**Who needs it and why**
- Radiology departments that puncture kidneys, livers and spines under C-arm X-ray. Aiming by hand takes many exposures.
- We want a small needle guidance parallel robot. A support arm holds it over the patient, it aims the needle about the entry point, and the doctor pushes the needle in by hand.

**Aiming**
- Needle: 18 gauge, 150 mm long.
- Tilt: 10° in every direction, with the robot placed up to 2 mm off the entry point.
- Guide height: adjustable by 10 mm.
- Depth: 50 mm under the skin from any aim.
- Any new aim within 3 s.

**Hand loads at the guide**
- Bears 10 N in any direction and holds its place, also with the power cut.
- Gives at most 0.5 mm under 5 N sideways.
- Free play at most 0.5 mm under a light touch.

**X-ray**
- Seen from above, no metal but the needle within a 50 mm circle round the guide.
- The images must show the software where base and guide stand.

**Size and supply**
- Fits in a circle 240 mm across and 100 mm of height, needle left out.
- Mass 450 g.
- 24 V, 13 W, from a separate controller box through one cable.

**Interface**
- The support arm ends in an upright face with two M5 screws 16 mm apart and a 3 mm dowel midway, about 25 mm above the skin. The robot must clear the skin.

**Hygiene**
- Whatever touches the needle is sterile, used once and changed without tools.
- The rest is wiped with disinfectant.

**Volume and cost**
- 50 robots a year, each used for about 100 cases a year.
- A premium product: aim comes before cost. The single-use part must be cheap.

**Design reasoning**

**What has to move**

The skin already holds the needle's tip. If I only shift the guide sideways, the needle tilts about the entry point by itself, so I need three translations and no driven rotation.

The guide has to stand high enough for the robot beneath it and low enough to leave needle for the patient. I put its ball 61 to 74 mm above the base's sole, and the sole 7.3 mm above the skin, so the ball is 68 to 81 mm from the entry point. At the top, 10° asks for 81.3 × tan 10° = 14.3 mm of shift, and 2 mm of misplacing makes 16.3. I take a workspace of 18 mm radius. With its hub on the guide's funnel, the needle reaches 142 mm past the ball. The longest way to the skin is √(20² + 81.3²) = 84 mm, which leaves 58 mm of depth.

**Three drives, not six**

A six-legged platform would also do this, but a drive small enough for the rim weighs about 56 g with its brake. Six are 336 g of a 450 g budget, for rotations that I don't need. Two stacked slides need only two drives for the shift, but the upper one travels with its motor and cable, and height needs a third. So I choose a delta: three cranks on the base, each with a pair of parallel links to a ring platform. No wire moves.

Cranks of 37.5 mm and links of 51.5 mm cover the workspace with the cranks between −13° and 51°. I allow −15° to 55° and put hard stops 3° beyond. The motors lie on their sides along the rim, 58.5 mm out, where they leave the middle clear.

Three telescopic struts stand between the arms. They slide, so they take no freedom away. Each holds a spring of 0.135 N/mm, pressed from 50 to 26.6 mm: 3.2 N. Together they lift the platform and preload the link joints. The struts also limit how far all cranks can go together, so the controller keeps the ball inside the cylinder. There the longest strut is 68.0 mm, against a stop at 68.9.

**Holding the aim with a hand on it**

With the struts' springs, I estimate that 10 N at the guide asks at most about 0.5 N m of one crank. The gearmotor is rated 0.5 N m and 0.75 at peak. At 30°/s the crank turns at 5 rpm, and 400:1 makes that 2,000 rpm at a 16 mm coreless motor. A 2 mN m spring-applied brake on its tail holds 2 × 400 = 0.8 N m at the crank with no power.

Free play decides the gear. The guide ball has 0.2 mm in its socket and the needle 0.08 mm in its bore, which leaves about 0.2 mm for the drives. On a 37.5 mm crank that is 0.3°, less than small planetary output stages usually promise. I take a size 5 strain wave output stage behind a 4:1 planetary input. Its 4 arcmin are 0.04 mm at the crank's tip. A magnetic encoder on the crank shaft reads the angle behind the gearing, so the robot never homes.

The two links of a pair, 27 mm apart, pass a side load on as a twist of cranks and platform. I mill the platform from glass-filled PPS, about three times as stiff as the PPSU used elsewhere, and the cranks from aluminium, about ten times as stiff as the PPS, and have them anodised. Each crank has a bonded aluminium hub on a titanium shaft, driven by a cone-point screw in a dimple. The shaft runs in two 6 × 10 × 3 bearings, 7.2 mm apart. In the worst pose I estimate 1.2 N m of tilting moment, and 1.2 / 0.0072 = 170 N on each bearing. That is about their static rating, so they have no reserve, and the nose has no room for larger ones. A longer nose that sets them further apart is still to be worked out.

Each link end is a PPSU eye on a nickel-plated aluminium ball. The eye forms half the seat, and a half race is bonded in against the ball under a light load, so the joint starts with no play. It runs dry and unsealed.

**A base that X-rays pass**

C-arms also look in at a slant, so the base and the drives' housings are PPSU, which X-rays pass and which bears disinfectants. The base is a ring 147 mm across, with a square corner behind each motor, and 11 mm thick with a 105 mm opening. A cable duct up to 8.8 mm deep runs round its underside and would leave a soft open channel. A 0.4 mm aluminium cover, bonded on, closes it into a box. Because that cover never comes off, the screws and connectors behind it are reached through holes, three of them with silicone plugs.

The support arm bolts to an aluminium junction lid with a 10 mm end wall, thick enough for M5 threads 8 mm deep. Four M3 screws tie the lid to the base.

Four 1.5 mm metal beads sit in the base and four 2 mm ones in the platform, unevenly spread, so an image tells position and orientation.

**The piece that is thrown away**

A clear three-armed holder drops into the platform's ring, turns 17° under lips and clicks behind a ball plunger. It carries the needle's ball under a welded retainer. The platform and holder are stepped so that an upside-down holder won't turn.

At 50 robots a year I mill and turn nearly all of the robot's own pieces and laser-cut the bottom cover, since no mould would pay. The holder's three pieces run at 5,000 a year, so they are moulded in polycarbonate with 1° of draft on the spider.

**Leads**

Each drive has a four-core lead for motor and brake and a three-core lead for the encoder. Both end in one seven-pin plug, which drops through a window under the motor's rear block into the duct. From there leads run round the rim to a small board under the lid, and fourteen cores go on to one push-pull socket in the lid's side.

**Assembly and service**

Three marker beads go into the base first, and the covers over them and the motor blocks are bonded on. Then come the drives, each built up in its tube; then struts, board and lid, bottom cover, platform and links. To change a drive I take off its crank, pull a hatch plug, part the connector, and undo two flange screws and one saddle screw. A strut comes out with its top pin and two block screws.

**Check against the brief**

- Tilt and misplacing: met, 18 mm of shift against 16.3 needed at the highest guide position.
- Height: met, 13 mm.
- Depth: met, 58 mm at the worst aim.
- New aim in 3 s: met on paper; 64° at 30°/s is 2.1 s plus ramps, for which 0.9 s are left.
- 10 N, also unpowered: the brakes hold 0.8 N m against an estimated 0.5. The crank bearings don't show it yet: they must first sit further apart. Then to be tested.
- Give under 5 N: missed. With cranks of the platform's PPS I estimate about 1 mm, most of it twist in platform and cranks, and the encoders don't see that part. Links further apart would ease only the links' own stretch, as the twisting moment stays the same. So the cranks are aluminium, which cuts their own twist to about a tenth. The platform's twist stays: its ring needs a stiffer section, still to be worked out, which adds mass. Until the ring is stiffer this need stays open, and in trials nobody may lean on the guide while aiming.
- Free play: met on paper sideways, 0.2 + 0.08 + about 0.1 = 0.4 mm. Up and down the holder has another 0.2 in its slots: 0.2 + 0.2 + about 0.1 = 0.5 mm, right at the limit, so not shown. The slots must fit the holder's tips more closely.
- Metal-free circle: met. The nearest metal on the base is a crank, 49 mm from the centre; less 18 mm of shift, 31 mm remain, a circle of 62.
- Position in the image: to be tested with the beads.
- Size: met, about 212 mm across with a crank level, and 83 mm high.
- Mass: missed, I estimate about 535 g, 16 g of it for aluminium cranks instead of PPS. Brakes, bearings, the aluminium lid and cranks and the filled plastic account for much of the excess, and I take nothing lighter, for stiffness and safe holding. I see no cheap way to shed 85 g, so I ask the buyer: can the support arm carry 535 g, plus what the stiffer ring and the longer noses add?
- Supply: met at rated power, 3 × 3 W motors + 3 × 1 W brakes + 0.3 W encoders = 12.3 W at 24 V. With all three motors at 0.15 A, which gives their full peak torque, it could briefly reach 3 × 3.6 + 3.3 = 14.1 W, which is too much. So I set the amplifiers' limit in the controller box to 0.13 A: 3 × 0.13 × 24 + 3.3 = 12.7 W, and a crank still gets 0.75 × 0.13 / 0.15 = 0.65 N m; to be tested.
- Support arm: met; the M5 threads lie 17.5 mm above the sole, so 24.8 above the skin. The hatch plugs, the robot's lowest part, clear flat skin by 6.8 mm.
- Single use without tools: met by the twist lock. Sterile: the holder is to be packed so, by a process still to be chosen and validated.
- Disinfectant: the plastics suit it, and so do the anodised cranks if the wipe is neither strongly acid nor strongly alkaline; the open link joints are to be tested.
- Cost: not costed. Whether the holder is cheap has to be worked out from its moulds, welding and sterile pack at 5,000 a year.

The model that follows doesn't have the stiffer ring, the longer nose or the closer slots yet. I can't release the robot until it has them, is stiff enough under a hand and has passed the tests above, and you have answered on the mass.

design.py (build123d, millimetres) builds the pieces and their assembly, and ends with product, the parts list, where each made piece names the folder of its shop programs. Its other words: bodies: what moves as one, the first standing still; joins: how the copies of a body hold; joints: a tree, each at 0 in the pose drawn; holds_by: the pair that keeps a setting, or hand, or load; stops: copies that meet at the end of a range; loops: pins that close a linkage; springs: their two ends; cables: drawn only; order: each copy with the way it comes from, and how far; show: about six seconds of the product at work; stands: false if it is held, hung or bolted down; mounted: what a wall, door or bench holds; comes_out: pulls right out; prop: only held or worked on; digs: goes into the ground; carries: the load of its use; yearly: how many are made in a year; spec: the ratings, loads, sizes and flows of such a product; turn: leaves its place by turning; drives: what moves each axis; tools: tool points with their payload. Part 1 of 3:

FILE: design.py
"""Needle guidance parallel robot: three cranks shift a ring platform, and its ball tilts a needle about the skin."""

import functools
import math

from build123d import *


# ---- Linkage. Arm 1 points along +x; a strut stands midway between two arms.
ARMS = (0, 120, 240)
STRUT_TURN = -60
MOTOR_X, MOTOR_Z = 58.5, 24
CRANK_L = 37.5
LINK_L = 51.5
PAIR = 27                               # between the two links of an arm
LUG_X = 53
STRUT_X, FOOT_Z, HEAD_Z = 57.5, 6.6, -1.8
PLATFORM_AT = (0.7, 0.3, 66)
CRANK_RANGE = (-15, 55)                 # from the horizontal
OVERRUN = 3                             # from each software limit to its hard stop
WORK_R, WORK_Z = 18, (61, 74)           # the controller limits the cranks together, so that the needle ball stays in this cylinder and no strut meets a stop
PLAY = 0.1
BOND = 0.04                             # glue gap on a diameter

# ---- Base
RIM_R, OPENING_R, BASE_T = 73.5, 52.5, 11
CORNER_R, RIM_EDGE_R, SOLE_EDGE_R, OPENING_EDGE_R = 3.5, 3, 2, 1
HOUSING_D, BLOCK_Y = 24.4, 51.5         # each motor block is bored by itself and bonded onto the rim
PLINTH_W, PLINTH_H, PLINTH_Y, PLINTH_R = 2.8, 1.6, (52, 70), 2.5
POCKET_W, POCKET_X, POCKET_R = 14, 65.5, 2.5
BOX_TURN, BOX_W, BOX_H, BOX_R, BOX_EDGE_R = 25, 39, 27, 4, 3
TONGUE_X, BOX_X = 49, (58, 102)
SEAM_R, SEAM_X, SEAM_Y, SEAM_CORNER_R = 65, 71, 8.5, 7
SCORE_R, SCORE_DEPTH, SCORE_TURNS = 55, 0.25, ((-46, -20), (128, 156))      # fine seam lines beside the opening
INLAY_END, INLAY_R, INLAY_DEPTH = 42, 1.6, 1
FRONT_INLAY = dict(arm=0, start=-110, inset=3.2, thickness=1)
REAR_INLAY = dict(arm=240, start=-122, inset=0, thickness=1.5)
BEAD_D, BEAD_DEPTH, BEAD_HOLE = 1.5, 1.6, 1.3       # four X-ray markers, spread unevenly round the rim and clear of the motors
BEAD_R, BEAD_TURNS, BEAD_X, BEAD_BOSS_R = 68.6, (144, 254), 38, 2.6
COVER_T, REBATE_Z = 0.4, 0.5            # the bonded cover closes the duct and makes the rim a box girder; drives and struts come out past it
LIP, INNER_LIP, LAND = 2.1, 1, 1.4      # round the cover, and under its edge
DUCT_Z, DUCT_R = 8.8, 2.2               # cable duct in the underside
HATCH_D, HATCH_Y, HATCH_HEAD, HATCH_BEAD = 14, 61.5, (16, 0.6), (15, 0.9)       # a blanking plug in the cover, under each drive's connector
INLINE_Y = 54.7                         # the back of that connector
BRIDGE_Z, BRIDGE_TURNS = 5.8, (-5, 52)  # the duct is shallow on either side of the arm's face, where the rim bends most
SADDLE = (6, 8)                         # pad under each tube's nose
LEAD_WINDOW, LEAD_Y, BLOCK_SPIGOT = (16, 8.6), 65.3, (1.5, 2)       # under each motor's tail; the wall and height of the spigot round it
WINDOW_H = 10                           # from the spigot's end up into the block's bore
KEEPER_W, KEEPER_L, KEEPER_Z, KEEPER_R = 6, 5.8, 9.4, 1.5   # seats of the blocks that hold the foot pins
EAR_L, EAR_Z, EAR_SCREW_X, EAR_TAP_L = 6, 2.1, 63.4, 5.6    # each block is screwed to the base by an ear
M2, M2_FREE, M2_HEAD, M2_SINK = 2, 2.2, 4.2, 4.5
FLANGE_TAP_L, BOARD_TAP_L = 7.2, 5.7
M3, M3_FREE, M3_LOOSE, M3_HEAD, M5 = 3, 3.1, 3.3, 6, 5
BOSS_WALL = 1.5                         # round the screw heads in the duct

# ---- Junction box. Its aluminium lid is what the support arm holds
WELL_X, WELL_W, WELL_Z, WELL_R = (68, 92), 34, 7.4, 2.2
SUMP_X, SUMP_W, SUMP_Z = (72, 86), 12, 1.2      # the well is hollow under the board, and on between the board's screws
RISER_X, RISER_W = (61, 67), 19         # window from the duct up into the well
LID_WALL, LID_END_WALL, LID_POST, LID_SCREW_Z, LID_TAP_L = 1, 10, 8, 7, 7.6
LID_COVE_R = BOX_EDGE_R - LID_WALL      # round the room's roof, so that the wall keeps its thickness under the rounded edge
LID_NICHE = (2.5, 8)                    # in the end wall, between the support arm's screws
LID_SCREW_X, LID_SCREW_Y = (62.5, 97), 14.5
LID_SCREWS = [(x, side * LID_SCREW_Y) for x in LID_SCREW_X for side in (-1, 1)]
LID_PILOTS, LID_PILOT_D, LID_PILOT_H = LID_SCREWS[1:3], 5, 1        # collars round two of the screws locate the lid
LID_BEVEL = 7                           # on the edge beside arm 1, where a link leans over the box
MOUNT_PITCH, MOUNT_Z, MOUNT_TAP_L, DOWEL_D, DOWEL_DEPTH = 16, 17.5, 8, 3, 6     # support arm: two M5 and a dowel
SOCKET_X, SOCKET_Z = 83.5, 18.3         # in the side wall, clear of the support arm
SOCKET_D, SOCKET_FLATS, SOCKET_FLANGE, SOCKET_NUT = 9, 8.2, (11, 1.5), (11, 2)      # push-pull socket, M9 x 0.5: its flats key it in the wall, and its nut is outside
SOCKET_OUT, SOCKET_IN = 4.7, 7.3        # from the wall's outer face
BOARD_X, BOARD_L, BOARD_W, BOARD_T, BOARD_R = 80, 22, 24, 1.6, 2.4
BOARD_HOLES = [(8.5, side * 8.5) for side in (-1, 1)]
DRIVE_HEADERS, TAIL_HEADER = [(-5.3, y) for y in (-5.5, 5.5, 0)], (2.8, 0)
DRIVE_PINS, TAIL_PINS = 7, 14
HEADER_W, HEADER_H, PLUG_H, PLUG_IN = 3, 4.3, 5, 3      # JST SH, 1 mm pitch

# ---- Drive. Its z runs from the tube's nose back to the motor's tail.
NOSE_D, CONE_L, FLANGE_T = 17, 5.5, 4.5
FLANGE_SCREWS = [(side * 10.1, -10.1) for side in (-1, 1)]
TUBE_BORE, NOSE_L, PLATE_T, PLATE_TAP_L = 21, 11, 4, 4.8
SHAFT_D, BEARING_D, BEARING_L, BEARING_RINGS = 6, 10, 3, (7.4, 8.8)     # two MR106 carry each crank
SHAFT_SLIP, SEAT_PRESS = 0.02, 0.05                             # the outer rings are pressed in, and stay tight in the warm plastic; the shaft slides through the inner rings and is bonded there under preload
RING_SPACER_D = (8.3, 9.9)                                      # between the outer rings, so that the motor plate clamps no balls
WAVE_D, WAVE_T = (6.1, 8.1), 0.5                                # a wave washer between hub and front inner ring preloads the pair
NOSE_LIP, COLLAR_D, COLLAR_L, SHAFT_BORE = 0.8, 7, 0.7, 3.2
NOSE_SCREW_R, NOSE_SCREW_TURN, NOSE_SCREW_Z = 8.2, 45, 2.5
STOP_R, STOP_H, STOP_TURN = 6, 2, 50                            # the stop lug under the nose
MOTOR_D, GEARHEAD_L, MOTOR_L, BRAKE_D, BRAKE_L = 16, 26, 24, 12, 6
GEAR_D, GEAR_FLATS, GEAR_L = 20, 18, 17                         # the gearhead's output stage: a size 5 strain wave gear with no backlash, rated 0.6 N m and 1.4 at peak
PILOT_D, PILOT_L, FACE_SCREW_R = 7, 1.5, 6.5                    # the gearhead's face
OUTPUT_D, OUTPUT_L, FLAT, FLAT_L = 3, 11.5, 0.5, 8.5            # the gearhead's shaft is bonded in a D-bore of the crank shaft
MAGNET_D, MAGNET_BORE, MAGNET_L, MAGNET_ROOM = 7, 5, 1.5, 7.8   # the encoder's ring, on the crank shaft's end
READER_W, READER_Y, READER_T, READER_SEAT = 6, (4, 10), 2, 2.3  # its read head, in a pocket of the motor plate
LEAD_NOTCH = (2.5, 8.1)                                         # in the plate's rim, for the read head's lead
SLEEVE_IN, SLEEVE_BORE, TAIL_BORE, TAIL_DEPTH = 4, 19, 20.5, 20     # the encoder's lead passes between motor and sleeve
FACE_Z = NOSE_L + PLATE_T
TAIL_Z = FACE_Z + GEARHEAD_L + MOTOR_L
BEARING_Z = (NOSE_LIP, NOSE_L - BEARING_L)
RING_SPACER_L = BEARING_Z[1] - BEARING_Z[0] - BEARING_L
MAGNET_Z = NOSE_L + COLLAR_L
SADDLE_Y = NOSE_L + PLATE_T / 2

# ---- Crank
HUB_R, TIP_R, HUB_GAP, HUB_FACE, LUG_W = 9.5, 4.5, 0.3, 7.5, 9
TAPER_X, RELIEF_R, CRANK_EDGE_R = (15, 30), 12.7, 0.7
HEEL = ((3, -11.7), (9.5, -10.2), (13, -6.5))
HUB_SCREW_TURN, HUB_SCREW_Z, HUB_SCREW_L = 118, -3.6, 6     # a cone-point screw in a dimple of the shaft drives the crank; a releasable retaining compound fills the fit
INSERT_D, INSERT_IN, INSERT_FLAT = 11.4, 6.3, 0.6           # a metal hub is bonded into the crank
SHAFT_IN, DIMPLE_D, DIMPLE_HOLE = 6.1, 3, 1
RECESS_R, RECESS_CORNER_R = (4.6, 9.9), 1.3     # the stop lug runs in this recess

# ---- Links and their pivots
EYE_D, EYE_T, EYE_NECK, EYE_NECK_W = 16.6, 3.5, 12.3, 6.4
SPIGOT_D, SPIGOT_L = 4.7, 9
SLEEVE_D, SLEEVE_EDGE = 7.6, 0.4
BALL_D, BALL_W, SINK_D = 9, 6, 6.3
RACE_D, MOUTH_D = 11, 8.4               # the eye's outer half is cut to the ball; a half race of the same plastic closes its inner face
RACE_SEAT_D, RACE_SHIFT = BALL_D + PLAY, 0.11       # each half of the seat is wider than the plated ball, and its centre lies past the ball's, so that it bears beside the mouth
RACE_GAP = 0.2                          # the half race stops on the ball, this far short of the eye's shoulder, and is bonded there under 2 N: no play
SPACER_D, SPACER_FOOT_D, SPACER_FOOT_L, SPACER_EDGE = 5, 7.5, 1.7, 0.5
PIVOT_BUSH_D, PIVOT_SCREW_L, SLOT_W, SLOT_DEPTH = 5, 16, 0.8, 0.8
SPACER_L = (PAIR - LUG_W - BALL_W) / 2
SLEEVE_L = LINK_L - 2 * EYE_NECK

# ---- Platform. Its origin is the centre of the needle ball.
RING_R, RING_BORE_R, RING_T, RING_EDGE_R, RING_BORE_EDGE_R = 44.5, 35.5, 8, 3, 1.5
LUG_END, LUG_EDGE_R, ROOT_R, NECK_END = 57, 1.5, 2, 50.3
CAP_X, CAP_W, CAP_Z, CAP_NOSE_R, CAP_BACK_R, CAP_EDGE_R = (47.5, 68), 16, (-4.5, 6), 9.5, 7.5, 4.5
HEAD_ROOM_R, HEAD_ROOM_W = 6.8, 9
LOCK_TURN, TWIST, SLOT_R, SLOT_Z, SLOT_END_R = 90, 17, 38.2, (-2.7, 1.9), 8
SLOT_TURNS = (78, 92.5)
KEY_R, KEY_Z = 37, 0.7                  # a step under each lip: a holder that lies upside down doesn't turn
NOTCH_W, NOTCH_R, NOTCH_REACH = 7, 1.3, 38.6
STOP_PIN_X, STOP_PIN_D, STOP_PIN_L = 37, 2, 6       # each spoke's flank ends its turn on a pin
# One ball plunger clicks in behind a spoke's tip, and presses the other two tips onto their slots' walls: about 0.2 N m in and out.
DETENT_TURN, DETENT_Z, DETENT_D, DETENT_L, DETENT_BALL_D, DETENT_TRAVEL = -4, -1, 3, 6, 2, 0.7
DETENT_R, DETENT_PRESS = 38.4, 0.025     # its slot is this much deeper, so that the tip never wedges
MARKER_TURNS = (*[arm + 42 for arm in ARMS], 13)        # the fourth X-ray marker tells which way round the ring lies
MARKER_D, MARKER_X, MARKER_DEPTH, PLUG_D, PLUG_L, PEEP_D = 2, 37.7, 7, 3, 5.7, 1.5
INDEX_R, INDEX_TURN, INDEX_DEPTH = 40.3, 208, 2         # a small hole in the top of one lip

# ---- Struts
ROD_END_D, ROD_END_W, ROD_BALL_D, ROD_BALL_W, PIN_D = 13, 4.5, 7.9, 6, 3   # catalogue rod end and ball, bore 3
FOOT_END_L, FOOT_NECK_D, FOOT_COLLAR, FOOT_THREAD_L = 18.5, 5.8, (6.8, 3), 8
TOP_EYE_D, TOP_END_L, TOP_NECK_W, TOP_SPIGOT_L, TOP_MOUTH_D = 12, 8.5, 6, 3, 7.1    # under the cap
TOP_BALL_PLAY, LOAD_PLAY, LOAD_R = 0.1, 0.6, 1.3
CENTRING_D, CENTRING_BORE, CENTRING_PRESS = 4, 3.1, 0.04                   # a sleeve centres each top ball in its cap, and two spacers each foot ball
FOOT_PIN_L, PIN_RIDGES = 22, 0.06
TOP_PIN_L, TOP_PIN_THREAD, TOP_PIN_SLOT = 16, 3.6, (0.5, 1)                # a slotted shank screw, threaded into the cap's far cheek
# A spring in each strut lifts the platform with 3 N and preloads the link joints; the gearheads need no preload
SPRING_D, SPRING_WIRE, SPRING_COILS, SPRING_FREE = 4.5, 0.4, 24, 50
SPRING_BORE, SPRING_FLOOR, SPRING_GUIDE = 4.8, 1, (3.3, 14)                # in the plunger, and a pin on the strut's eye
ROD_D, ROD_L, PISTON_D, PISTON_L, STUD_L = 7, 12.8, 7.7, 2.5, 7.3          # 11 of stroke each way, for a crank at either stop
STUD_RELIEF, SEAM_W = (2.3, 1.3), 0.5
LEAD_IN = 20                            # piston, barrel and the rod end's collar meet on cones of this slope, so that a short strut can't hook
BARREL_D, BARREL_L, MOUTH_L, BARREL_IN = 9.6, 23.5, 3.2, 5.2
BAND_D, BAND_L, CROWN_D, CROWN_L, CROWN_T, STRUT_EDGE = 11.4, 6.4, 10.5, 7.6, 4.2, 0.45

# ---- Needle holder and needle
SPIDER_Z, SPIDER_HUB_D, SPIDER_HUB_Z = (-2.6, 1.8), 23, -3.6
TAB_W, TAB_X, TAB_NOSE_R, TAB_R = 6.4, 34, 8, 0.4
SPOKE_START, SPOKE_INNER = 103, ((8, 5), (21, 4.2))
DRAFT = 1                               # spider, retainer and ball are moulded, and part at the ball's centre or on the retainer's top
RETAINER_D, RETAINER_T, GUIDE_PLAY = 19, 2.6, 0.2
WELD_R, WELD_GROOVE = 7.8, (1.4, 0.4)   # the retainer is ultrasonically welded into a flash groove
WELD_RIDGE_W, WELD_MELT = 0.9, 0.2      # its pointed ridge, as moulded, reaches past the groove's floor, and melts down until the retainer seats
GUIDE_BALL_D, STEM_D, STEM_L, GUIDE_BORE, STEM_BORE, STEM_BORE_L = 12, 4, 15, 1.35, 1.9, 8
BAND_R, CORE_R, CORE_Z, STEM_DRAFT = 5.9, 4.2, 2.2, 0.6     # the parting line lies on a sunk band, and the ball is cored from below
GATE_X = 5.5                            # the gate lies on a flat, so that its stub stays inside the sphere
FUNNEL_D, FUNNEL_ANGLE = 4, 60          # leads the needle's point into the guide
NEEDLE_D, NEEDLE_BORE, NEEDLE_L, NEEDLE_TIP, NEEDLE_IN_HUB = 1.27, 0.85, 150, -73.3, 3.5      # 18 gauge
HUB_NOSE_D, HUB_SQUARE, HUB_ROUND, HUB_STEPS, STYLET_CAP_L = 2.4, 5.6, 5.2, (3.4, 6.2, 4, 1.8), 3.4

UP = (Align.CENTER, Align.CENTER, Align.MIN)
FROM_X = (Align.MIN, Align.CENTER)


def polar(r, turn):
    return r * math.cos(math.radians(turn)), r * math.sin(math.radians(turn))


def turned(point, turn):
    return tuple(Vector(*point).rotate(Axis.Z, turn))[:len(point)]


def corners_near(sketch, *points):
    return [sketch.vertices().sort_by_distance((*p, 0))[0] for p in points]


def section_of(points):
    """The half section of a round piece, from (radius, z) corners."""
    with BuildSketch(Plane.XZ) as section:
        Polygon(*points, align=None)
    return section.sketch


def drilled(d, depth):
    """The half section of a blind hole that runs down from z = 0 and ends in the drill's point."""
    return section_of([(0, 0), (0, -depth - 0.3 * d), (d / 2, -depth), (d / 2, 0)])


def sector_outline(inner, outer, start, end):
    with BuildSketch() as outline:
        with BuildLine():
            for r in (inner, outer):
                CenterArc((0, 0), r, start, end - start)
            for turn in (start, end):
                Line(polar(inner, turn), polar(outer, turn))
        make_face()
    return outline.sketch


def rim_outline(inset=0.0):
    """The base from above: a round rim with a square corner behind each motor."""
    r, x = RIM_R - inset, MOTOR_X + HOUSING_D / 2 - inset
    touch = math.degrees(math.acos(r / math.hypot(x, BLOCK_Y)) - math.atan2(BLOCK_Y, x))
    with BuildSketch() as outline:
        with BuildLine():
            for arm in ARMS:
                Polyline(polar(r, arm - 90), turned((x, -r), arm), turned((x, -BLOCK_Y), arm), polar(r, arm + touch))
                RadiusArc(polar(r, arm + touch), polar(r, arm + 30), -r)
        make_face()
        fillet(corners_near(outline, *[turned((x, -r), arm) for arm in ARMS]), CORNER_R)
    return outline.sketch


def box_outline(x0, x1, width=BOX_W, r=BOX_R):
    with BuildSketch() as outline:
        with Locations((x0, 0)):
            RectangleRounded(x1 - x0, width, r, align=FROM_X)
    return outline.sketch


def well_outline():
    """Takes the board, and runs on between the lid's screws at both ends."""
    with BuildSketch() as outline:
        add(box_outline(*WELL_X, WELL_W, WELL_R))
        add(box_outline(RISER_X[0], BOX_X[1] - (BOX_W - WELL_W) / 2, RISER_W, WELL_R))
    return outline.sketch


def pocket_outline():
    """A strut's pocket, open toward the centre."""
    return box_outline(OPENING_R - 10, POCKET_X, POCKET_W, POCKET_R)


def keeper_outline():
    return box_outline(STRUT_X - KEEPER_W / 2, STRUT_X + KEEPER_W / 2, POCKET_W + 2 * KEEPER_L, KEEPER_R)


def ear_outline(grow=0.0, start=STRUT_X - KEEPER_W / 2):
    """The shallow seat of two pin blocks' ears."""
    return box_outline(start - grow, STRUT_X + KEEPER_W / 2 + EAR_L + grow, POCKET_W + 2 * (KEEPER_L + grow), KEEPER_R + grow)


def sump_outline():
    with BuildSketch() as outline:
        add(box_outline(*SUMP_X, WELL_W, WELL_R))
        add(box_outline(SUMP_X[0], BOX_X[1] - (BOX_W - WELL_W) / 2, SUMP_W, WELL_R))
    return outline.sketch


STRUTS = [arm + STRUT_TURN for arm in ARMS]
EAR_SCREWS = [turned((EAR_SCREW_X, side * (POCKET_W + KEEPER_L) / 2), turn) for turn in STRUTS for side in (-1, 1)]
BEADS = [*[polar(BEAD_R, turn) for turn in BEAD_TURNS], (BEAD_X, -BEAD_R)]      # under the marker covers
SOLE_BEAD = turned(BEADS[-1], ARMS[1])                                          # above the bottom cover
HATCHES = [turned((MOTOR_X, -HATCH_Y), arm) for arm in ARMS]
INLAY_Z = BASE_T - INLAY_DEPTH
SADDLE_AT, SADDLE_Z = (MOTOR_X, -SADDLE_Y), MOTOR_Z - HOUSING_D / 2
SADDLE_SCREWS = [turned(SADDLE_AT, arm) for arm in ARMS]
DUCT_SCREWS = [*[(p, M2_HEAD) for p in SADDLE_SCREWS], *[(turned(p, BOX_TURN), M3_HEAD) for p in LID_SCREWS[:2]]]       # their heads are reached through the cover


def cover_outline(gap=0.0):
    with BuildSketch() as outline:
        add(rim_outline(LIP + gap))
        Circle(OPENING_R + INNER_LIP + gap, mode=Mode.SUBTRACT)
        if gap:
            for turn in STRUTS:
                add(ear_outline(gap, TONGUE_X), rotation=turn, mode=Mode.SUBTRACT)
    return outline.sketch


@functools.cache
def duct_outline():
    """The cable duct: all round the rim, outside the strut pockets and the saddle screws, and inside the lid's screws."""
    with BuildSketch() as island:
        Circle(OPENING_R + INNER_LIP + LAND)
        for turn in STRUTS:
            add(ear_outline(LAND, TONGUE_X), rotation=turn)
        with Locations(*[Rot(0, 0, arm) * Pos(SADDLE_AT[0] - M2_HEAD, SADDLE_AT[1]) for arm in ARMS]):
            SlotCenterToCenter(2 * M2_HEAD, M2_HEAD + 2 * BOSS_WALL)
        offset(amount=DUCT_R)           # out and back, which rounds every hollow corner
        offset(amount=-DUCT_R)
    with BuildSketch() as outline:
        add(rim_outline(LIP + LAND))
        with Locations(*[Rot(0, 0, math.degrees(math.atan2(y, x))) * Pos(math.hypot(x, y), 0) for x, y in (*BEADS, SOLE_BEAD)]):
            Circle(BEAD_BOSS_R, mode=Mode.SUBTRACT)
        with Locations(*[Rot(0, 0, BOX_TURN) * Pos(x + LID_POST, y) for x, y in LID_SCREWS[:2]]):
            SlotCenterToCenter(2 * LID_POST, M3_HEAD + 2 * BOSS_WALL, mode=Mode.SUBTRACT)
        offset(amount=-DUCT_R)
        offset(amount=DUCT_R)
        add(island.sketch, mode=Mode.SUBTRACT)
    return outline.sketch


def window_outline(grow=0.0):
    """The way of a drive's leads, from its motor block down into the duct."""
    with BuildSketch() as outline:
        RectangleRounded(LEAD_WINDOW[0] + 2 * grow, LEAD_WINDOW[1] + 2 * grow, DUCT_R + grow)
    return outline.sketch


def inlay_outline(inlay, gap=0.0):
    """A marker cover follows the rim, swings out round the strut's pocket and ends at the next motor block."""
    inset = inlay["inset"] + gap if inlay["inset"] or gap else -2 * INLAY_R
    start = inlay["start"] + math.degrees(gap / SEAM_R)
    with BuildSketch() as inside:
        Circle(SEAM_R + gap)
        knee = (SEAM_X + gap, -SEAM_Y - gap / 2)
        Polygon(*[turned(p, STRUT_TURN) for p in ((0, 0), (knee[0] - 20, knee[1] - 17), knee, (knee[0], 3 * SEAM_Y))], align=None)
        fillet(corners_near(inside, polar(SEAM_R, STRUT_TURN - 14), turned(knee, STRUT_TURN)), SEAM_CORNER_R)
    with BuildSketch() as outline:
        add(rim_outline(inset if inlay["inset"] or not gap else 0))
        add(inside.sketch, mode=Mode.SUBTRACT)
        Polygon((0, 0), polar(2 * RIM_R, start), (INLAY_END - gap, -2 * RIM_R), (INLAY_END - gap, -OPENING_R), align=None, mode=Mode.INTERSECT)
        ends = [v for v in outline.vertices() if abs(v.X - INLAY_END + gap) < 0.01 or abs(math.degrees(math.atan2(v.Y, v.X)) - start) < 0.01]
        fillet([v for v in ends if inlay["inset"] or (v.Y > -RIM_R + 1 and math.hypot(v.X, v.Y) < RIM_R - 0.5)], INLAY_R - gap)
    return outline.sketch.rotate(Axis.Z, inlay["arm"])


def housing_outline(below):
    """The round-topped section of a motor block and of the tube's flange."""
    with BuildSketch() as outline:
        Circle(HOUSING_D / 2)
        Rectangle(HOUSING_D, below, align=(Align.CENTER, Align.MAX))
    return outline.sketch


def drive_plane(arm):
    """On the motor's axis at the tube's nose: x outward, y up, z toward the motor's tail."""
    return Plane(origin=turned((MOTOR_X, 0, MOTOR_Z), arm), x_dir=turned((1, 0, 0), arm), z_dir=turned((0, -1, 0), arm))


BOARD_SCREWS = [turned((BOARD_X + x, y), BOX_TURN) for x, y in BOARD_HOLES]
BLOCK_L, BLOCK_SOLE = RIM_R - BLOCK_Y, MOTOR_Z - BASE_T


def make_motor_block():
    """Lies as the drive does; z = 0 is its face toward the tube."""
    wall, height = BLOCK_SPIGOT
    underside = Plane.XZ.offset(BLOCK_SOLE).shift_origin((0, -BLOCK_SOLE, LEAD_Y - BLOCK_Y))
    with BuildPart() as block:
        extrude(housing_outline(BLOCK_SOLE), BLOCK_L)
        fillet(block.faces().sort_by(Axis.Z)[-1].edges().sort_by(Axis.Y)[1:], CORNER_R)
        # seat of the pilot sleeve, room for the motor's tail, spigot and way of the leads
        Cylinder(TUBE_BORE / 2, SLEEVE_IN, align=UP, mode=Mode.SUBTRACT)
        Cylinder(TAIL_BORE / 2, TAIL_DEPTH, align=UP, mode=Mode.SUBTRACT)
        extrude(underside * window_outline(wall), height)
        extrude(underside.offset(height) * window_outline(), -WINDOW_H, mode=Mode.SUBTRACT)
        with Locations(*[Pos(*p) * Rot(180, 0, 0) for p in FLANGE_SCREWS]):
            add(revolve(drilled(M2, FLANGE_TAP_L), mode=Mode.PRIVATE), mode=Mode.SUBTRACT)
    return block.part


def make_block_seat():
    """The rim's edge stays square under a motor block, and a plinth stands beside it."""
    with BuildPart() as seat:
        with BuildSketch(Plane.XY.offset(BASE_T - 1)):
            with Locations((MOTOR_X - HOUSING_D / 2 - PLINTH_W, -PLINTH_Y[1])):
                RectangleRounded(HOUSING_D / 2, PLINTH_Y[1] - PLINTH_Y[0], PLINTH_R, align=(Align.MIN, Align.MIN))
        extrude(amount=PLINTH_H + 1)
        fillet(seat.faces().sort_by(Axis.Z)[-1].edges(), OPENING_EDGE_R)
        with Locations((MOTOR_X, -RIM_R, BASE_T)):
            Box(HOUSING_D, BLOCK_L, BASE_T, align=(Align.CENTER, Align.MIN, Align.MIN), mode=Mode.SUBTRACT)
        with BuildSketch(Plane.XY.offset(BASE_T)) as footprint:
            with Locations((MOTOR_X, -RIM_R)):
                Rectangle(HOUSING_D, BLOCK_L, align=(Align.CENTER, Align.MIN))
            fillet(footprint.vertices().group_by(Axis.Y)[0], CORNER_R)
        extrude(amount=-RIM_EDGE_R)
    return seat.part


@functools.cache
def make_base():
    seat = make_block_seat()
    with BuildSketch() as plan:
        add(rim_outline())
        add(box_outline(*BOX_X), rotation=BOX_TURN)
        fillet(corners_near(plan, *[turned((RIM_R - 2, side * BOX_W / 2), BOX_TURN) for side in (-1, 1)]), RIM_EDGE_R)
    with BuildSketch() as opening:
        Circle(OPENING_R)
        with Locations(Rot(0, 0, BOX_TURN) * Pos(TONGUE_X, 0)):
            Rectangle(BOX_W, 2 * BOX_W, align=FROM_X, mode=Mode.SUBTRACT)
        fillet([v for v in opening.vertices() if abs(turned((v.X, v.Y), -BOX_TURN)[0] - TONGUE_X) < 0.01], BOX_R)
        for turn in STRUTS:
            add(pocket_outline(), rotation=turn)
        fillet(corners_near(opening, *[turned((OPENING_R - 0.5, side * POCKET_W / 2), turn) for turn in STRUTS for side in (-1, 1)]), KEEPER_R)
    with BuildPart() as base:
        extrude(plan.sketch, BASE_T)
        fillet(base.faces().sort_by(Axis.Z)[-1].edges(), RIM_EDGE_R)
        fillet(base.faces().sort_by(Axis.Z)[0].edges(), SOLE_EDGE_R)
        extrude(opening.sketch, BASE_T, mode=Mode.SUBTRACT)
        fillet(base.faces().sort_by(Axis.Z)[-1].inner_wires()[0].edges(), OPENING_EDGE_R)
        extrude(Pos(0, 0, BASE_T - RIM_EDGE_R) * Rot(0, 0, BOX_TURN) * box_outline(*BOX_X), RIM_EDGE_R)
        for arm in ARMS:
            add(seat, rotation=(0, 0, arm))
        # underside: rebate for the cover, cable duct and seats of the pin blocks
        extrude(cover_outline(), REBATE_Z, mode=Mode.SUBTRACT)
        extrude(duct_outline(), BRIDGE_Z, mode=Mode.SUBTRACT)
        with BuildSketch() as deep:
            add(duct_outline())
            add(sector_outline(OPENING_R, BOX_X[1], *BRIDGE_TURNS), mode=Mode.SUBTRACT)
            fillet([v for v in deep.vertices() if round(math.degrees(math.atan2(v.Y, v.X)), 2) in BRIDGE_TURNS], DUCT_R)
        extrude(amount=DUCT_Z, mode=Mode.SUBTRACT)
        for turn in STRUTS:
            extrude(Pos(0, 0, REBATE_Z) * Rot(0, 0, turn) * keeper_outline(), KEEPER_Z - REBATE_Z, mode=Mode.SUBTRACT)
            extrude(Rot(0, 0, turn) * ear_outline(), EAR_Z, mode=Mode.SUBTRACT)
        with Locations(*[Pos(*p, EAR_Z) * Rot(180, 0, 0) for p in EAR_SCREWS]):
            add(revolve(drilled(M2, EAR_TAP_L), mode=Mode.PRIVATE), mode=Mode.SUBTRACT)
        # drives: saddle under the nose with its screw, and the window that takes the block's spigot
        with Locations(*[Rot(0, 0, arm) * Pos(*SADDLE_AT, BASE_T) for arm in ARMS]):
            Box(*SADDLE, SADDLE_Z - BASE_T, align=UP)
            Hole(M2_FREE / 2)
        with Locations(*SADDLE_SCREWS):
            Cylinder(M2_HEAD / 2, DUCT_Z, align=UP, mode=Mode.SUBTRACT)
        for arm in ARMS:
            extrude(Rot(0, 0, arm) * Pos(MOTOR_X, -LEAD_Y, DUCT_Z) * window_outline(BLOCK_SPIGOT[0] + BOND), BASE_T - DUCT_Z, mode=Mode.SUBTRACT)
        # well for the board, and pilots and screws of the lid
        extrude(Pos(0, 0, WELL_Z) * Rot(0, 0, BOX_TURN) * well_outline(), BASE_T, mode=Mode.SUBTRACT)
        extrude(Pos(0, 0, SUMP_Z) * Rot(0, 0, BOX_TURN) * sump_outline(), WELL_Z - SUMP_Z, mode=Mode.SUBTRACT)
        extrude(Pos(0, 0, BRIDGE_Z) * Rot(0, 0, BOX_TURN) * box_outline(*RISER_X, RISER_W, WELL_R), WELL_Z - BRIDGE_Z, mode=Mode.SUBTRACT)
        with Locations(*[(*p, WELL_Z) for p in BOARD_SCREWS]):
            add(revolve(drilled(M2, BOARD_TAP_L), mode=Mode.PRIVATE), mode=Mode.SUBTRACT)
        with Locations(*[(*turned(p, BOX_TURN), BASE_T) for p in LID_PILOTS]):
            Cylinder((LID_PILOT_D - BOND) / 2, LID_PILOT_H, align=UP)
        with Locations(*[turned(p, BOX_TURN) for p in LID_SCREWS]):
            Cylinder(M3_LOOSE / 2, BASE_T + LID_PILOT_H, align=UP, mode=Mode.SUBTRACT)
            Cylinder(M3_HEAD / 2, LID_SCREW_Z, align=UP, mode=Mode.SUBTRACT)
        for start, end in SCORE_TURNS:
            score = section_of([(SCORE_R, BASE_T - SCORE_DEPTH), (SCORE_R + SCORE_DEPTH, BASE_T), (SCORE_R - SCORE_DEPTH, BASE_T)])
            revolve(score.rotate(Axis.Z, start), revolution_arc=end - start, mode=Mode.SUBTRACT)
        # seats of the marker covers, and the markers under them
        for inlay in (FRONT_INLAY, REAR_INLAY):
            extrude(Pos(0, 0, INLAY_Z) * inlay_outline(inlay), INLAY_DEPTH, mode=Mode.SUBTRACT)
        with Locations(*[Pos(*p, INLAY_Z) for p in BEADS], Pos(*SOLE_BEAD, REBATE_Z) * Rot(180, 0, 0)):
            add(revolve(drilled(BEAD_D + PLAY, BEAD_HOLE), mode=Mode.PRIVATE), mode=Mode.SUBTRACT)
    return base.part


def make_bottom_cover():
    with BuildPart() as cover:
        with BuildSketch():
            add(cover_outline(2 * PLAY))
            for p, d in DUCT_SCREWS:
                with Locations(p):
                    Circle(d / 2 + PLAY, mode=Mode.SUBTRACT)
            with Locations(*HATCHES):
                Circle(HATCH_D / 2, mode=Mode.SUBTRACT)
        extrude(amount=COVER_T)
    return cover.part


def make_marker_cover(inlay):
    with BuildPart() as cover:
        extrude(inlay_outline(inlay, PLAY), inlay["thickness"])
    return cover.part


def make_front_marker_cover():
    return make_marker_cover(FRONT_INLAY)


def make_rear_marker_cover():
    return make_marker_cover(REAR_INLAY)


BLOCK_FOOT_Z, BLOCK_T = PLAY, KEEPER_L - 2 * PLAY


def make_pin_block():
    """Is driven onto one end of a foot pin, which lies along z; y is up, and its ear points along +x."""
    sole = Plane.XZ.offset(FOOT_Z - BLOCK_FOOT_Z)
    with BuildPart() as block:
        for length, top in ((KEEPER_W, KEEPER_Z - PLAY), (KEEPER_W + EAR_L, EAR_Z)):
            with BuildSketch(sole) as plan:
                with Locations((PLAY - KEEPER_W / 2, 0)):
                    Rectangle(length - 2 * PLAY, BLOCK_T, align=FROM_X)
                chamfer(plan.vertices(), KEEPER_R / 2)
            extrude(amount=BLOCK_FOOT_Z - top)
        Hole(PIN_D / 2)
        with Locations(sole * Pos(EAR_SCREW_X - STRUT_X, 0)):
            CounterSinkHole(M2_FREE / 2, M2_SINK / 2 + PLAY, counter_sink_angle=90)
    return block.part


LID_H = BOX_H - BASE_T
LID_BAY_H = LID_H - LID_BEVEL - LID_WALL / 2        # the room is lower under the bevel
MOUNT_PLANE = Plane(origin=(BOX_X[1], 0, MOUNT_Z - BASE_T), x_dir=(0, 1, 0), z_dir=(1, 0, 0))
MOUNT_SCREWS = [(side * MOUNT_PITCH / 2, 0) for side in (-1, 1)]


def socket_outline(play=0.0):
    """The socket's thread with its two flats, or its hole in the lid."""
    with BuildSketch() as outline:
        Circle((SOCKET_D + play) / 2)
        Rectangle(SOCKET_FLATS + play, 2 * SOCKET_D, mode=Mode.INTERSECT)
    return outline.sketch


def make_lid_room(outline):
    with BuildPart() as room:
        extrude(outline, LID_H - LID_WALL, dir=(0, 0, 1))
        fillet(room.faces().sort_by(Axis.Z)[-1].edges(), LID_COVE_R)
    return room.part


def make_junction_lid():
    end = BOX_X[1] - LID_END_WALL
    middle = box_outline(BOX_X[0] + LID_WALL, end, BOX_W - 2 * LID_POST, WELL_R)
    niche = box_outline(SOCKET_X, end + LID_NICHE[0], LID_NICHE[1], WELL_R)
    bays = box_outline(BOX_X[0] + LID_POST, end, BOX_W - 2 * LID_WALL, WELL_R)
    with BuildSketch() as far_bay:
        add(bays)
        Rectangle(2 * BOX_X[1], BOX_W, align=(Align.CENTER, Align.MIN), mode=Mode.INTERSECT)
    rooms = [make_lid_room(outline) for outline in (middle, niche, far_bay.sketch)]
    with BuildPart() as lid:
        extrude(box_outline(*BOX_X), LID_H)
        fillet(lid.faces().sort_by(Axis.Z)[-1].edges(), BOX_EDGE_R)
        with BuildSketch(Plane.YZ):
            Polygon((-BOX_W / 2, LID_H - LID_BEVEL), (LID_BEVEL - BOX_W / 2, LID_H), (-BOX_W / 2, LID_H), align=None)
        extrude(amount=BOX_X[1], dir=(1, 0, 0), mode=Mode.SUBTRACT)
        for room in rooms:
            add(room, mode=Mode.SUBTRACT)
        extrude(bays, LID_BAY_H, dir=(0, 0, 1), mode=Mode.SUBTRACT)
        with Locations(*[Pos(*p) * Rot(180, 0, 0) for p in LID_SCREWS]):
            add(revolve(drilled(M3, LID_TAP_L), mode=Mode.PRIVATE), mode=Mode.SUBTRACT)
        with Locations(*LID_PILOTS):
            Cylinder(LID_PILOT_D / 2, LID_PILOT_H + PLAY, align=UP, mode=Mode.SUBTRACT)
        extrude(Pos(SOCKET_X, BOX_W / 2, SOCKET_Z - BASE_T) * Rot(90, 0, 0) * socket_outline(PLAY), LID_WALL, mode=Mode.SUBTRACT)
        with Locations(MOUNT_PLANE):
            add(revolve(drilled(DOWEL_D, DOWEL_DEPTH), mode=Mode.PRIVATE), mode=Mode.SUBTRACT)
            with Locations(*MOUNT_SCREWS):
                add(revolve(drilled(M5, MOUNT_TAP_L), mode=Mode.PRIVATE), mode=Mode.SUBTRACT)
    return lid.part


def make_junction_board():
    with BuildPart() as board:
        with BuildSketch():
            RectangleRounded(BOARD_L, BOARD_W, BOARD_R)
            with Locations(*BOARD_HOLES):
                Circle(M2_FREE / 2, mode=Mode.SUBTRACT)
        extrude(amount=BOARD_T)
    return board.part


NOSE_SCREWS = [polar(NOSE_SCREW_R, NOSE_SCREW_TURN + half) for half in (0, 180)]
FACE_SCREWS = [(side * FACE_SCREW_R, 0) for side in (-1, 1)]
EDGE = 0.3                              # lead-in of bores and shaft ends


def make_motor_tube():
    r, lip, seat = HOUSING_D / 2, BEARING_RINGS[1] / 2, (BEARING_D - SEAT_PRESS) / 2
    with BuildPart() as tube:
        revolve(section_of([(0, 0), (NOSE_D / 2, 0), (r, CONE_L), (r, BLOCK_Y), (0, BLOCK_Y)]))
        extrude(Pos(0, 0, BLOCK_Y - FLANGE_T) * housing_outline(r), FLANGE_T)
        revolve(section_of([(0, 0), (lip, 0), (lip, NOSE_LIP), (seat, NOSE_LIP), (seat, NOSE_L - EDGE), (seat + EDGE, NOSE_L), (TUBE_BORE / 2, NOSE_L),
                            (TUBE_BORE / 2, BLOCK_Y - EDGE), (TUBE_BORE / 2 + EDGE, BLOCK_Y), (0, BLOCK_Y)]), mode=Mode.SUBTRACT)
        with Locations(*NOSE_SCREWS):
            Cylinder(M2_FREE / 2, NOSE_L, align=UP, mode=Mode.SUBTRACT)
        with BuildSketch():             # the screws' heads lie in open notches
            with PolarLocations(NOSE_SCREW_R + M2_HEAD / 2, len(NOSE_SCREWS), start_angle=NOSE_SCREW_TURN):
                SlotCenterToCenter(M2_HEAD, M2_HEAD)
        extrude(amount=NOSE_SCREW_Z, mode=Mode.SUBTRACT)
        with Locations(*[(*p, BLOCK_Y - FLANGE_T) for p in FLANGE_SCREWS]):
            Cylinder(M2_FREE / 2, FLANGE_T, align=UP, mode=Mode.SUBTRACT)
        with Locations(Pos(0, 0, SADDLE_Y) * Rot(90, 0, 0)):
            Cylinder(M2_FREE / 2, HOUSING_D, align=UP, mode=Mode.SUBTRACT)
        extrude(sector_outline(STOP_R, NOSE_D / 2, -90 - STOP_TURN / 2, -90 + STOP_TURN / 2), STOP_H, dir=(0, 0, -1))
    return tube.part


def make_pilot_sleeve():
    """Centres the tube on its block."""
    with BuildPart() as sleeve:
        Cylinder((TUBE_BORE - BOND) / 2, 2 * SLEEVE_IN, align=UP)
        Hole(SLEEVE_BORE / 2)
        chamfer(sleeve.edges().filter_by(GeomType.CIRCLE), EDGE)
    return sleeve.part


def make_motor_plate():
    with BuildPart() as plate:
        Cylinder((TUBE_BORE - BOND) / 2, PLATE_T, align=UP)
        chamfer(plate.edges().filter_by(GeomType.CIRCLE), EDGE)
        Hole(PILOT_D / 2 + 0.01)
        Cylinder(MAGNET_ROOM / 2, PLATE_T - PILOT_L, align=UP, mode=Mode.SUBTRACT)
        Box(READER_W + PLAY, TUBE_BORE, READER_SEAT, align=(Align.CENTER, Align.MIN, Align.MIN), mode=Mode.SUBTRACT)
        with Locations((0, LEAD_NOTCH[1])):
            Box(LEAD_NOTCH[0], TUBE_BORE, PLATE_T, align=(Align.CENTER, Align.MIN, Align.MIN), mode=Mode.SUBTRACT)
        with Locations(*NOSE_SCREWS):
            Hole(M2 / 2)
        with Locations(*[Pos(*p) * Rot(180, 0, 0) for p in FACE_SCREWS]):
            CounterSinkHole(M2_FREE / 2, M2_SINK / 2 + PLAY, counter_sink_angle=90)
        with Locations(Pos(0, -TUBE_BORE / 2, PLATE_T / 2) * Rot(90, 0, 0)):
            add(revolve(drilled(M2, PLATE_TAP_L), mode=Mode.PRIVATE), mode=Mode.SUBTRACT)
    return plate.part


JOURNAL_R, SPINDLE_R, SHAFT_END = (SHAFT_D - SHAFT_SLIP) / 2, (MAGNET_BORE - BOND) / 2, MAGNET_Z + MAGNET_L
D_BORE_Z = (FACE_Z - OUTPUT_L, MAGNET_Z)
DIMPLE_APEX = JOURNAL_R - DIMPLE_D / 2

SHAFT_PROFILE = [(JOURNAL_R - EDGE, -SHAFT_IN), (JOURNAL_R, EDGE - SHAFT_IN), (JOURNAL_R, NOSE_L), (COLLAR_D / 2, NOSE_L), (COLLAR_D / 2, MAGNET_Z), (SPINDLE_R, MAGNET_Z), (SPINDLE_R, SHAFT_END)]


def flatted(d, flat_x):
    """A circle with one flat, which crosses the x axis at flat_x."""
    with BuildSketch() as outline:
        Circle(d / 2)
        with Locations((flat_x + math.copysign(d / 2, flat_x), 0)):
            Rectangle(d, d, mode=Mode.SUBTRACT)
    return outline.sketch


def d_bore_outline():
    return flatted(OUTPUT_D + BOND, (OUTPUT_D + BOND) / 2 - FLAT)


def make_crank_shaft():
    """Its dimple and the flat of its D-bore face +x."""
    with BuildPart() as shaft:
        revolve(section_of([(SHAFT_BORE / 2, -SHAFT_IN), *SHAFT_PROFILE, (SHAFT_BORE / 2, SHAFT_END), (SHAFT_BORE / 2, D_BORE_Z[1]), (0, D_BORE_Z[1]),
                            (0, D_BORE_Z[0]), (SHAFT_BORE / 2, D_BORE_Z[0])]))
        extrude(Pos(0, 0, D_BORE_Z[0]) * d_bore_outline(), D_BORE_Z[1] - D_BORE_Z[0], mode=Mode.SUBTRACT)
        with Locations(Pos(JOURNAL_R, 0, HUB_SCREW_Z) * Rot(0, 90, 0)):
            CounterSinkHole(DIMPLE_HOLE / 2, DIMPLE_D / 2, JOURNAL_R, counter_sink_angle=90)
    return shaft.part


def make_bearing_spacer():
    with BuildPart() as spacer:
        Cylinder(RING_SPACER_D[1] / 2, RING_SPACER_L, align=UP)
        Hole(RING_SPACER_D[0] / 2)
    return spacer.part


INSERT_R, INSERT_NOSE_Z = (INSERT_D - BOND) / 2, NOSE_LIP - WAVE_T
INSERT_PROFILE = [(WAVE_D[1] / 2, INSERT_NOSE_Z), (WAVE_D[1] / 2, -HUB_GAP), (INSERT_R, -HUB_GAP), (INSERT_R, EDGE - INSERT_IN), (INSERT_R - EDGE, -INSERT_IN)]


def make_crank_hub():
    """Its nose bears on the wave washer. Its screw faces +x, and the flat that keys it in the crank -x."""
    with BuildPart() as hub:
        revolve(section_of([(SHAFT_D / 2, INSERT_NOSE_Z - EDGE), (SHAFT_D / 2 + EDGE, INSERT_NOSE_Z), *INSERT_PROFILE, (SHAFT_D / 2, -INSERT_IN)]))
        with Locations((INSERT_FLAT - INSERT_R, 0)):
            Box(INSERT_D, INSERT_D, 3 * INSERT_IN, align=(Align.MAX, Align.CENTER, Align.CENTER), mode=Mode.SUBTRACT)
        with Locations(Pos(0, 0, HUB_SCREW_Z) * Rot(0, 90, 0)):
            Cylinder(M3 / 2, INSERT_D, align=UP, mode=Mode.SUBTRACT)
    return hub.part


RECESS_TURNS = (-90 - CRANK_RANGE[1] - OVERRUN - STOP_TURN / 2, -90 - CRANK_RANGE[0] + OVERRUN + STOP_TURN / 2)


def make_crank():
    lean = math.degrees(math.acos((HUB_R - TIP_R) / CRANK_L))
    with BuildSketch() as side:
        Circle(HUB_R)
        with Locations((CRANK_L, 0)):
            Circle(TIP_R)
        Polygon((0, 0), (HEEL[0][0], 0), *HEEL, (CRANK_L, -TIP_R), Vector(CRANK_L, 0) + polar(TIP_R, lean), polar(HUB_R, lean), align=None)
    with BuildPart() as crank:
        extrude(Pos(0, 0, -HUB_FACE) * side.sketch, HUB_FACE + LUG_W / 2, dir=(0, 0, 1))
        with BuildSketch(Plane.XZ):                         # the outer face tapers to the width of the tip
            Polygon((TAPER_X[0], -HUB_FACE), (2 * CRANK_L, -HUB_FACE), (2 * CRANK_L, -LUG_W / 2), (TAPER_X[1], -LUG_W / 2), align=None)
        extrude(amount=RELIEF_R, both=True, mode=Mode.SUBTRACT)
        fillet(crank.edges().filter_by(Axis.Z, reverse=True).filter_by(Axis.Y, reverse=True), CRANK_EDGE_R)
        with BuildSketch(Plane.XY.offset(-HUB_GAP)):        # relief round the tube's nose
            Circle(RELIEF_R)
            Rectangle(2 * HEEL[1][0], 3 * RELIEF_R)
        extrude(amount=LUG_W, mode=Mode.SUBTRACT)
        with Locations((CRANK_L, 0)):
            Hole(PIVOT_BUSH_D / 2)
        extrude(Pos(0, 0, -INSERT_IN) * Rot(0, 0, HUB_SCREW_TURN) * flatted(INSERT_D, INSERT_FLAT - INSERT_D / 2), INSERT_IN, mode=Mode.SUBTRACT)
        with Locations(Rot(0, 0, HUB_SCREW_TURN) * Pos(0, 0, HUB_SCREW_Z) * Rot(0, 90, 0)):
            Cylinder(M3_FREE / 2, 2 * HUB_R, align=UP, mode=Mode.SUBTRACT)
        with BuildSketch(Plane.XY.offset(-HUB_GAP)) as recess:
            add(sector_outline(*RECESS_R, *RECESS_TURNS))
            fillet(recess.vertices().sort_by_distance((*polar(RECESS_R[1], RECESS_TURNS[0]), 0))[1:], RECESS_CORNER_R)
        extrude(amount=-STOP_H, mode=Mode.SUBTRACT)
    return crank.part


def make_pivot_bush():
    with BuildPart() as bush:
        Cylinder((PIVOT_BUSH_D - BOND) / 2, LUG_W)
        chamfer(bush.edges().filter_by(GeomType.CIRCLE), EDGE)
        Hole(M3 / 2)
    return bush.part


SPACER_PROFILE = [(SPACER_FOOT_D / 2, 0), (SPACER_FOOT_D / 2, SPACER_FOOT_L - SPACER_EDGE), (SPACER_FOOT_D / 2 - SPACER_EDGE, SPACER_FOOT_L),
                  (SPACER_D / 2 + SPACER_EDGE, SPACER_FOOT_L), (SPACER_D / 2, SPACER_FOOT_L + SPACER_EDGE), (SPACER_D / 2, SPACER_L)]


def make_pivot_spacer():
    with BuildPart() as spacer:
        revolve(section_of([(M3_FREE / 2, 0), *SPACER_PROFILE, (M3_FREE / 2, SPACER_L)]))
    return spacer.part


def make_pivot_ball():
    with BuildPart() as ball:
        Sphere(BALL_D / 2)
        Box(2 * BALL_D, 2 * BALL_D, BALL_W, mode=Mode.INTERSECT)
        with Locations((0, 0, BALL_W / 2)):
            CounterSinkHole(M3_FREE / 2, SINK_D / 2, counter_sink_angle=90)
    return ball.part


def make_eye(d, thickness, neck, spigot_l):
    """A flat eye before its seat is cut; neck is the corner of its shoulder, and its spigot runs along +x."""
    r = d / 2
    touch = math.degrees(math.atan2(neck[1], neck[0]) + math.acos(r / math.hypot(*neck)))
    with BuildPart() as eye:
        with BuildSketch():
            with BuildLine():
                Polyline(polar(r, -touch), (neck[0], -neck[1]), neck, polar(r, touch))
                ThreePointArc(polar(r, touch), (-r, 0), polar(r, -touch))
            make_face()
        extrude(amount=thickness / 2, both=True)
        with BuildSketch(Plane.YZ.offset(neck[0])):
            Circle((SPIGOT_D - PLAY) / 2)
            Rectangle(SPIGOT_D, thickness, mode=Mode.INTERSECT)
        extrude(amount=spigot_l)
    return eye.part


LINK_EYE = dict(d=EYE_D, thickness=EYE_T, neck=(EYE_NECK, EYE_NECK_W / 2), spigot_l=SPIGOT_L)
STRUT_EYE = dict(d=TOP_EYE_D, thickness=ROD_END_W, neck=(TOP_END_L, TOP_NECK_W / 2), spigot_l=TOP_SPIGOT_L)


def make_link_eye():
    """+z is its outer face."""
    body = make_eye(**LINK_EYE)
    with BuildPart() as eye:
        add(body)
        with Locations((0, 0, -RACE_SHIFT)):
            Sphere(RACE_SEAT_D / 2, mode=Mode.SUBTRACT)
        Hole(MOUTH_D / 2)
        Cylinder(RACE_D / 2, EYE_T, align=(Align.CENTER, Align.CENTER, Align.MAX), mode=Mode.SUBTRACT)
    return eye.part


def make_half_race():
    """Its origin is the ball's centre."""
    with BuildPart() as race:
        with Locations((0, 0, RACE_GAP)):
            Cylinder((RACE_D - BOND) / 2, EYE_T / 2 - RACE_GAP, align=UP)
        with Locations((0, 0, -RACE_SHIFT)):
            Sphere(RACE_SEAT_D / 2, mode=Mode.SUBTRACT)
        Hole(MOUTH_D / 2)
    return race.part


def make_strut_eye():
    body = make_eye(**STRUT_EYE)
    with BuildPart() as eye:
        add(body)
        Sphere((ROD_BALL_D + TOP_BALL_PLAY) / 2, mode=Mode.SUBTRACT)
        Hole(TOP_MOUTH_D / 2)
        with BuildSketch() as slot:     # loading slot in one face: the ball goes in on edge and is turned
            Circle(ROD_BALL_D / 2 + PLAY)
            Rectangle(ROD_BALL_W + LOAD_PLAY, TOP_EYE_D, mode=Mode.INTERSECT)
            fillet(slot.vertices(), LOAD_R)
        extrude(amount=-ROD_END_W, mode=Mode.SUBTRACT)
        with BuildSketch(Plane.YZ.offset(TOP_END_L + TOP_SPIGOT_L)):
            Circle(SPRING_GUIDE[0] / 2)
        extrude(amount=SPRING_GUIDE[1])
    return eye.part


def make_link_sleeve():
    with BuildPart() as sleeve:
        Cylinder(SLEEVE_D / 2, SLEEVE_L, align=UP)
        chamfer(sleeve.edges().filter_by(GeomType.CIRCLE), SLEEVE_EDGE)
        Hole(SPIGOT_D / 2)
    return sleeve.part


def make_lug():
    with BuildPart() as lug:
        with Locations((RING_R - RING_EDGE_R, 0)):
            Box(LUG_END - RING_R + RING_EDGE_R, LUG_W, RING_T, align=(Align.MIN, Align.CENTER, Align.CENTER))
        fillet(lug.edges().filter_by(Axis.Y).group_by(Axis.X)[-1], LUG_EDGE_R)
        with Locations(Pos(LUG_X, 0) * Rot(90, 0, 0)):
            Hole(PIVOT_BUSH_D / 2)
    return lug.part


def make_cap():
    """The dome over a strut's eye."""
    with BuildPart() as cap:
        with BuildSketch(Plane.XZ) as side:
            with Locations((CAP_X[0], CAP_Z[0])):
                Rectangle(CAP_X[1] - CAP_X[0], CAP_Z[1] - CAP_Z[0], align=(Align.MIN, Align.MIN))
            fillet(corners_near(side, (CAP_X[1], CAP_Z[1])), CAP_NOSE_R)
            fillet(corners_near(side, (CAP_X[0], CAP_Z[1])), CAP_BACK_R)
        extrude(amount=CAP_W / 2, both=True)
        fillet([e for e in cap.edges() if abs(abs(e.center().Y) - CAP_W / 2) < 0.01 and e.center().Z > CAP_Z[0] + 0.01], CAP_EDGE_R)
    with BuildPart() as room:
        with Locations((STRUT_X, 0, HEAD_Z)):
            Sphere(HEAD_ROOM_R)
            Cylinder(HEAD_ROOM_R, RING_T, align=(Align.CENTER, Align.CENTER, Align.MAX))
            Box(3 * HEAD_ROOM_R, HEAD_ROOM_W, 3 * HEAD_ROOM_R, mode=Mode.INTERSECT)
        fillet([e for e in room.edges() if abs(abs(e.center().Y) - HEAD_ROOM_W / 2) < 0.01 and e.center().Z > HEAD_Z - RING_T + 0.01], ROOT_R)
        with Locations((STRUT_X, 0, HEAD_Z)):
            Cylinder(PIN_D / 2, 2 * CAP_W, rotation=(90, 0, 0))
    return cap.part - room.part


def tab_outline(width, reach, nose_r, r):
    """A spoke's tip, or the notch that takes it, along +x."""
    with BuildSketch() as outline:
        with Locations((TAB_X - 1, 0)):
            Rectangle(RING_T, width, align=FROM_X)
        with Locations((reach - nose_r, 0)):
            Circle(nose_r, mode=Mode.INTERSECT)
        fillet(corners_near(outline, (reach, -width / 2), (reach, width / 2)), r)
    return outline.sketch


def slot_outline(reach):
    """The way of the slot cutter under a lip."""
    with BuildSketch() as outline:
        SlotArc(CenterArc((0, 0), reach - SLOT_END_R, SLOT_TURNS[0], SLOT_TURNS[1] - SLOT_TURNS[0], mode=Mode.PRIVATE), 2 * SLOT_END_R)
    return outline.sketch


STOP_PINS = [turned((STOP_PIN_X, (TAB_W + STOP_PIN_D) / 2), arm + LOCK_TURN) for arm in ARMS]
DETENT_PLACE = Rot(0, 0, LOCK_TURN + DETENT_TURN) * Pos(DETENT_R, 0, DETENT_Z) * Rot(0, 90, 0)


@functools.cache
def make_platform():
    lug, cap = make_lug(), make_cap()
    with BuildPart() as platform:
        with BuildSketch() as plan:     # the ring, and a neck toward each lug and cap
            Circle(RING_R)
            with PolarLocations(0, 2 * len(ARMS)):
                Rectangle(STRUT_X, LUG_W, align=FROM_X)
            fillet([v for v in plan.vertices() if abs(math.hypot(v.X, v.Y) - RING_R) < 0.01], ROOT_R)
        extrude(amount=RING_T / 2, both=True)
        fillet([e for e in platform.edges() if abs(e.center().Z) > 1 and math.hypot(*tuple(e @ 0.5)[:2]) < STRUT_X - 1], RING_EDGE_R)
        Cylinder(NECK_END, RING_T, mode=Mode.INTERSECT)
        Hole(RING_BORE_R)
        fillet(platform.faces().sort_by(Axis.Z)[-1].inner_wires()[0].edges(), RING_BORE_EDGE_R)
        for arm in ARMS:
            add(lug, rotation=(0, 0, arm))
            add(cap, rotation=(0, 0, arm + STRUT_TURN))
            # twist lock: a notch from above, and a stepped slot under the lip
            extrude(Pos(0, 0, SLOT_Z[0]) * Rot(0, 0, arm + LOCK_TURN - TWIST) * tab_outline(NOTCH_W, NOTCH_REACH, NOTCH_REACH, NOTCH_R), RING_T, mode=Mode.SUBTRACT)
            for reach, top in ((SLOT_R if arm else DETENT_R, KEY_Z), (KEY_R, SLOT_Z[1])):
                extrude(Pos(0, 0, SLOT_Z[0]) * Rot(0, 0, arm) * slot_outline(reach), top - SLOT_Z[0], dir=(0, 0, 1), mode=Mode.SUBTRACT)
        with Locations(*[Rot(0, 0, turn) * Pos(RING_R + 1, 0) * Rot(0, 90, 0) for turn in MARKER_TURNS]):
            add(revolve(drilled(PLUG_D, MARKER_DEPTH + 1), mode=Mode.PRIVATE), mode=Mode.SUBTRACT)
            Hole(PEEP_D / 2, RING_R - RING_BORE_R + 2)
        with Locations((*polar(INDEX_R, INDEX_TURN), RING_T / 2)):
            add(revolve(drilled(PEEP_D, INDEX_DEPTH), mode=Mode.PRIVATE), mode=Mode.SUBTRACT)
        with Locations(*[Pos(*p, -RING_T / 2) * Rot(180, 0, 0) for p in STOP_PINS]):
            add(revolve(drilled(STOP_PIN_D, STOP_PIN_L + PLAY), mode=Mode.PRIVATE), mode=Mode.SUBTRACT)
        with Locations(DETENT_PLACE * Pos(0, 0, -DETENT_TRAVEL)):
            Cylinder(DETENT_D / 2, RING_T, align=UP, mode=Mode.SUBTRACT)
    return platform.part


def make_stop_pin():
    with BuildPart() as pin:
        Cylinder((STOP_PIN_D - BOND) / 2, STOP_PIN_L, align=UP)
        chamfer(pin.edges().sort_by(Axis.Z)[-1], EDGE)
    return pin.part


def make_marker_plug():
    with BuildPart() as plug:
        Cylinder((PLUG_D - BOND) / 2, PLUG_L, align=UP)
        chamfer(plug.edges().sort_by(Axis.Z)[0], EDGE)
    return plug.part


def cone_rise(step):
    return step / math.tan(math.radians(LEAD_IN))


PLUNGER_PROFILE = [(ROD_D / 2 - EDGE / 2, 0), (ROD_D / 2, cone_rise(EDGE / 2)), (ROD_D / 2, ROD_L - cone_rise(PLAY / 2)), (PISTON_D / 2, ROD_L + cone_rise((PISTON_D - ROD_D - PLAY) / 2))]
BARREL_BORE = [((PISTON_D + PLAY) / 2, BARREL_L), ((PISTON_D + PLAY) / 2, MOUTH_L + cone_rise((PISTON_D - ROD_D) / 2)), ((ROD_D + PLAY) / 2, MOUTH_L)]


def make_strut_plunger():
    relief_d, relief_l = STUD_RELIEF
    with BuildPart() as plunger:
        revolve(section_of([(0, -STUD_L), (M3 / 2 - EDGE, -STUD_L), (M3 / 2, EDGE - STUD_L), (M3 / 2, -relief_l), (relief_d / 2, -relief_l), (relief_d / 2, 0),
                            *PLUNGER_PROFILE, (PISTON_D / 2, ROD_L + PISTON_L), (SPRING_BORE / 2 + EDGE, ROD_L + PISTON_L),
                            (SPRING_BORE / 2, ROD_L + PISTON_L - EDGE), (SPRING_BORE / 2, SPRING_FLOOR), (0, SPRING_FLOOR)]))
    return plunger.part


def make_strut_spring():
    with BuildPart() as spring:
        Cylinder(SPRING_D / 2, SPRING_L, align=UP)
        Hole(SPRING_D / 2 - SPRING_WIRE)
    return spring.part


def make_strut_barrel():
    r = BARREL_D / 2
    with BuildPart() as barrel:
        revolve(section_of([((ROD_D + PLAY) / 2, 0), (r - STRUT_EDGE, 0), (r, STRUT_EDGE), (r, BARREL_L - EDGE), (r - EDGE, BARREL_L), *BARREL_BORE]))
    return barrel.part


BALL_SLEEVE_L, FOOT_SPACER_L = HEAD_ROOM_W - PLAY, (POCKET_W - ROD_BALL_W) / 2


def make_ball_sleeve():
    """Is pressed through a top ball, and bears on both cheeks of the cap."""
    with BuildPart() as sleeve:
        Cylinder((CENTRING_D + CENTRING_PRESS) / 2, BALL_SLEEVE_L)
        chamfer(sleeve.edges().filter_by(GeomType.CIRCLE), EDGE / 2)
        Hole(CENTRING_BORE / 2)
    return sleeve.part
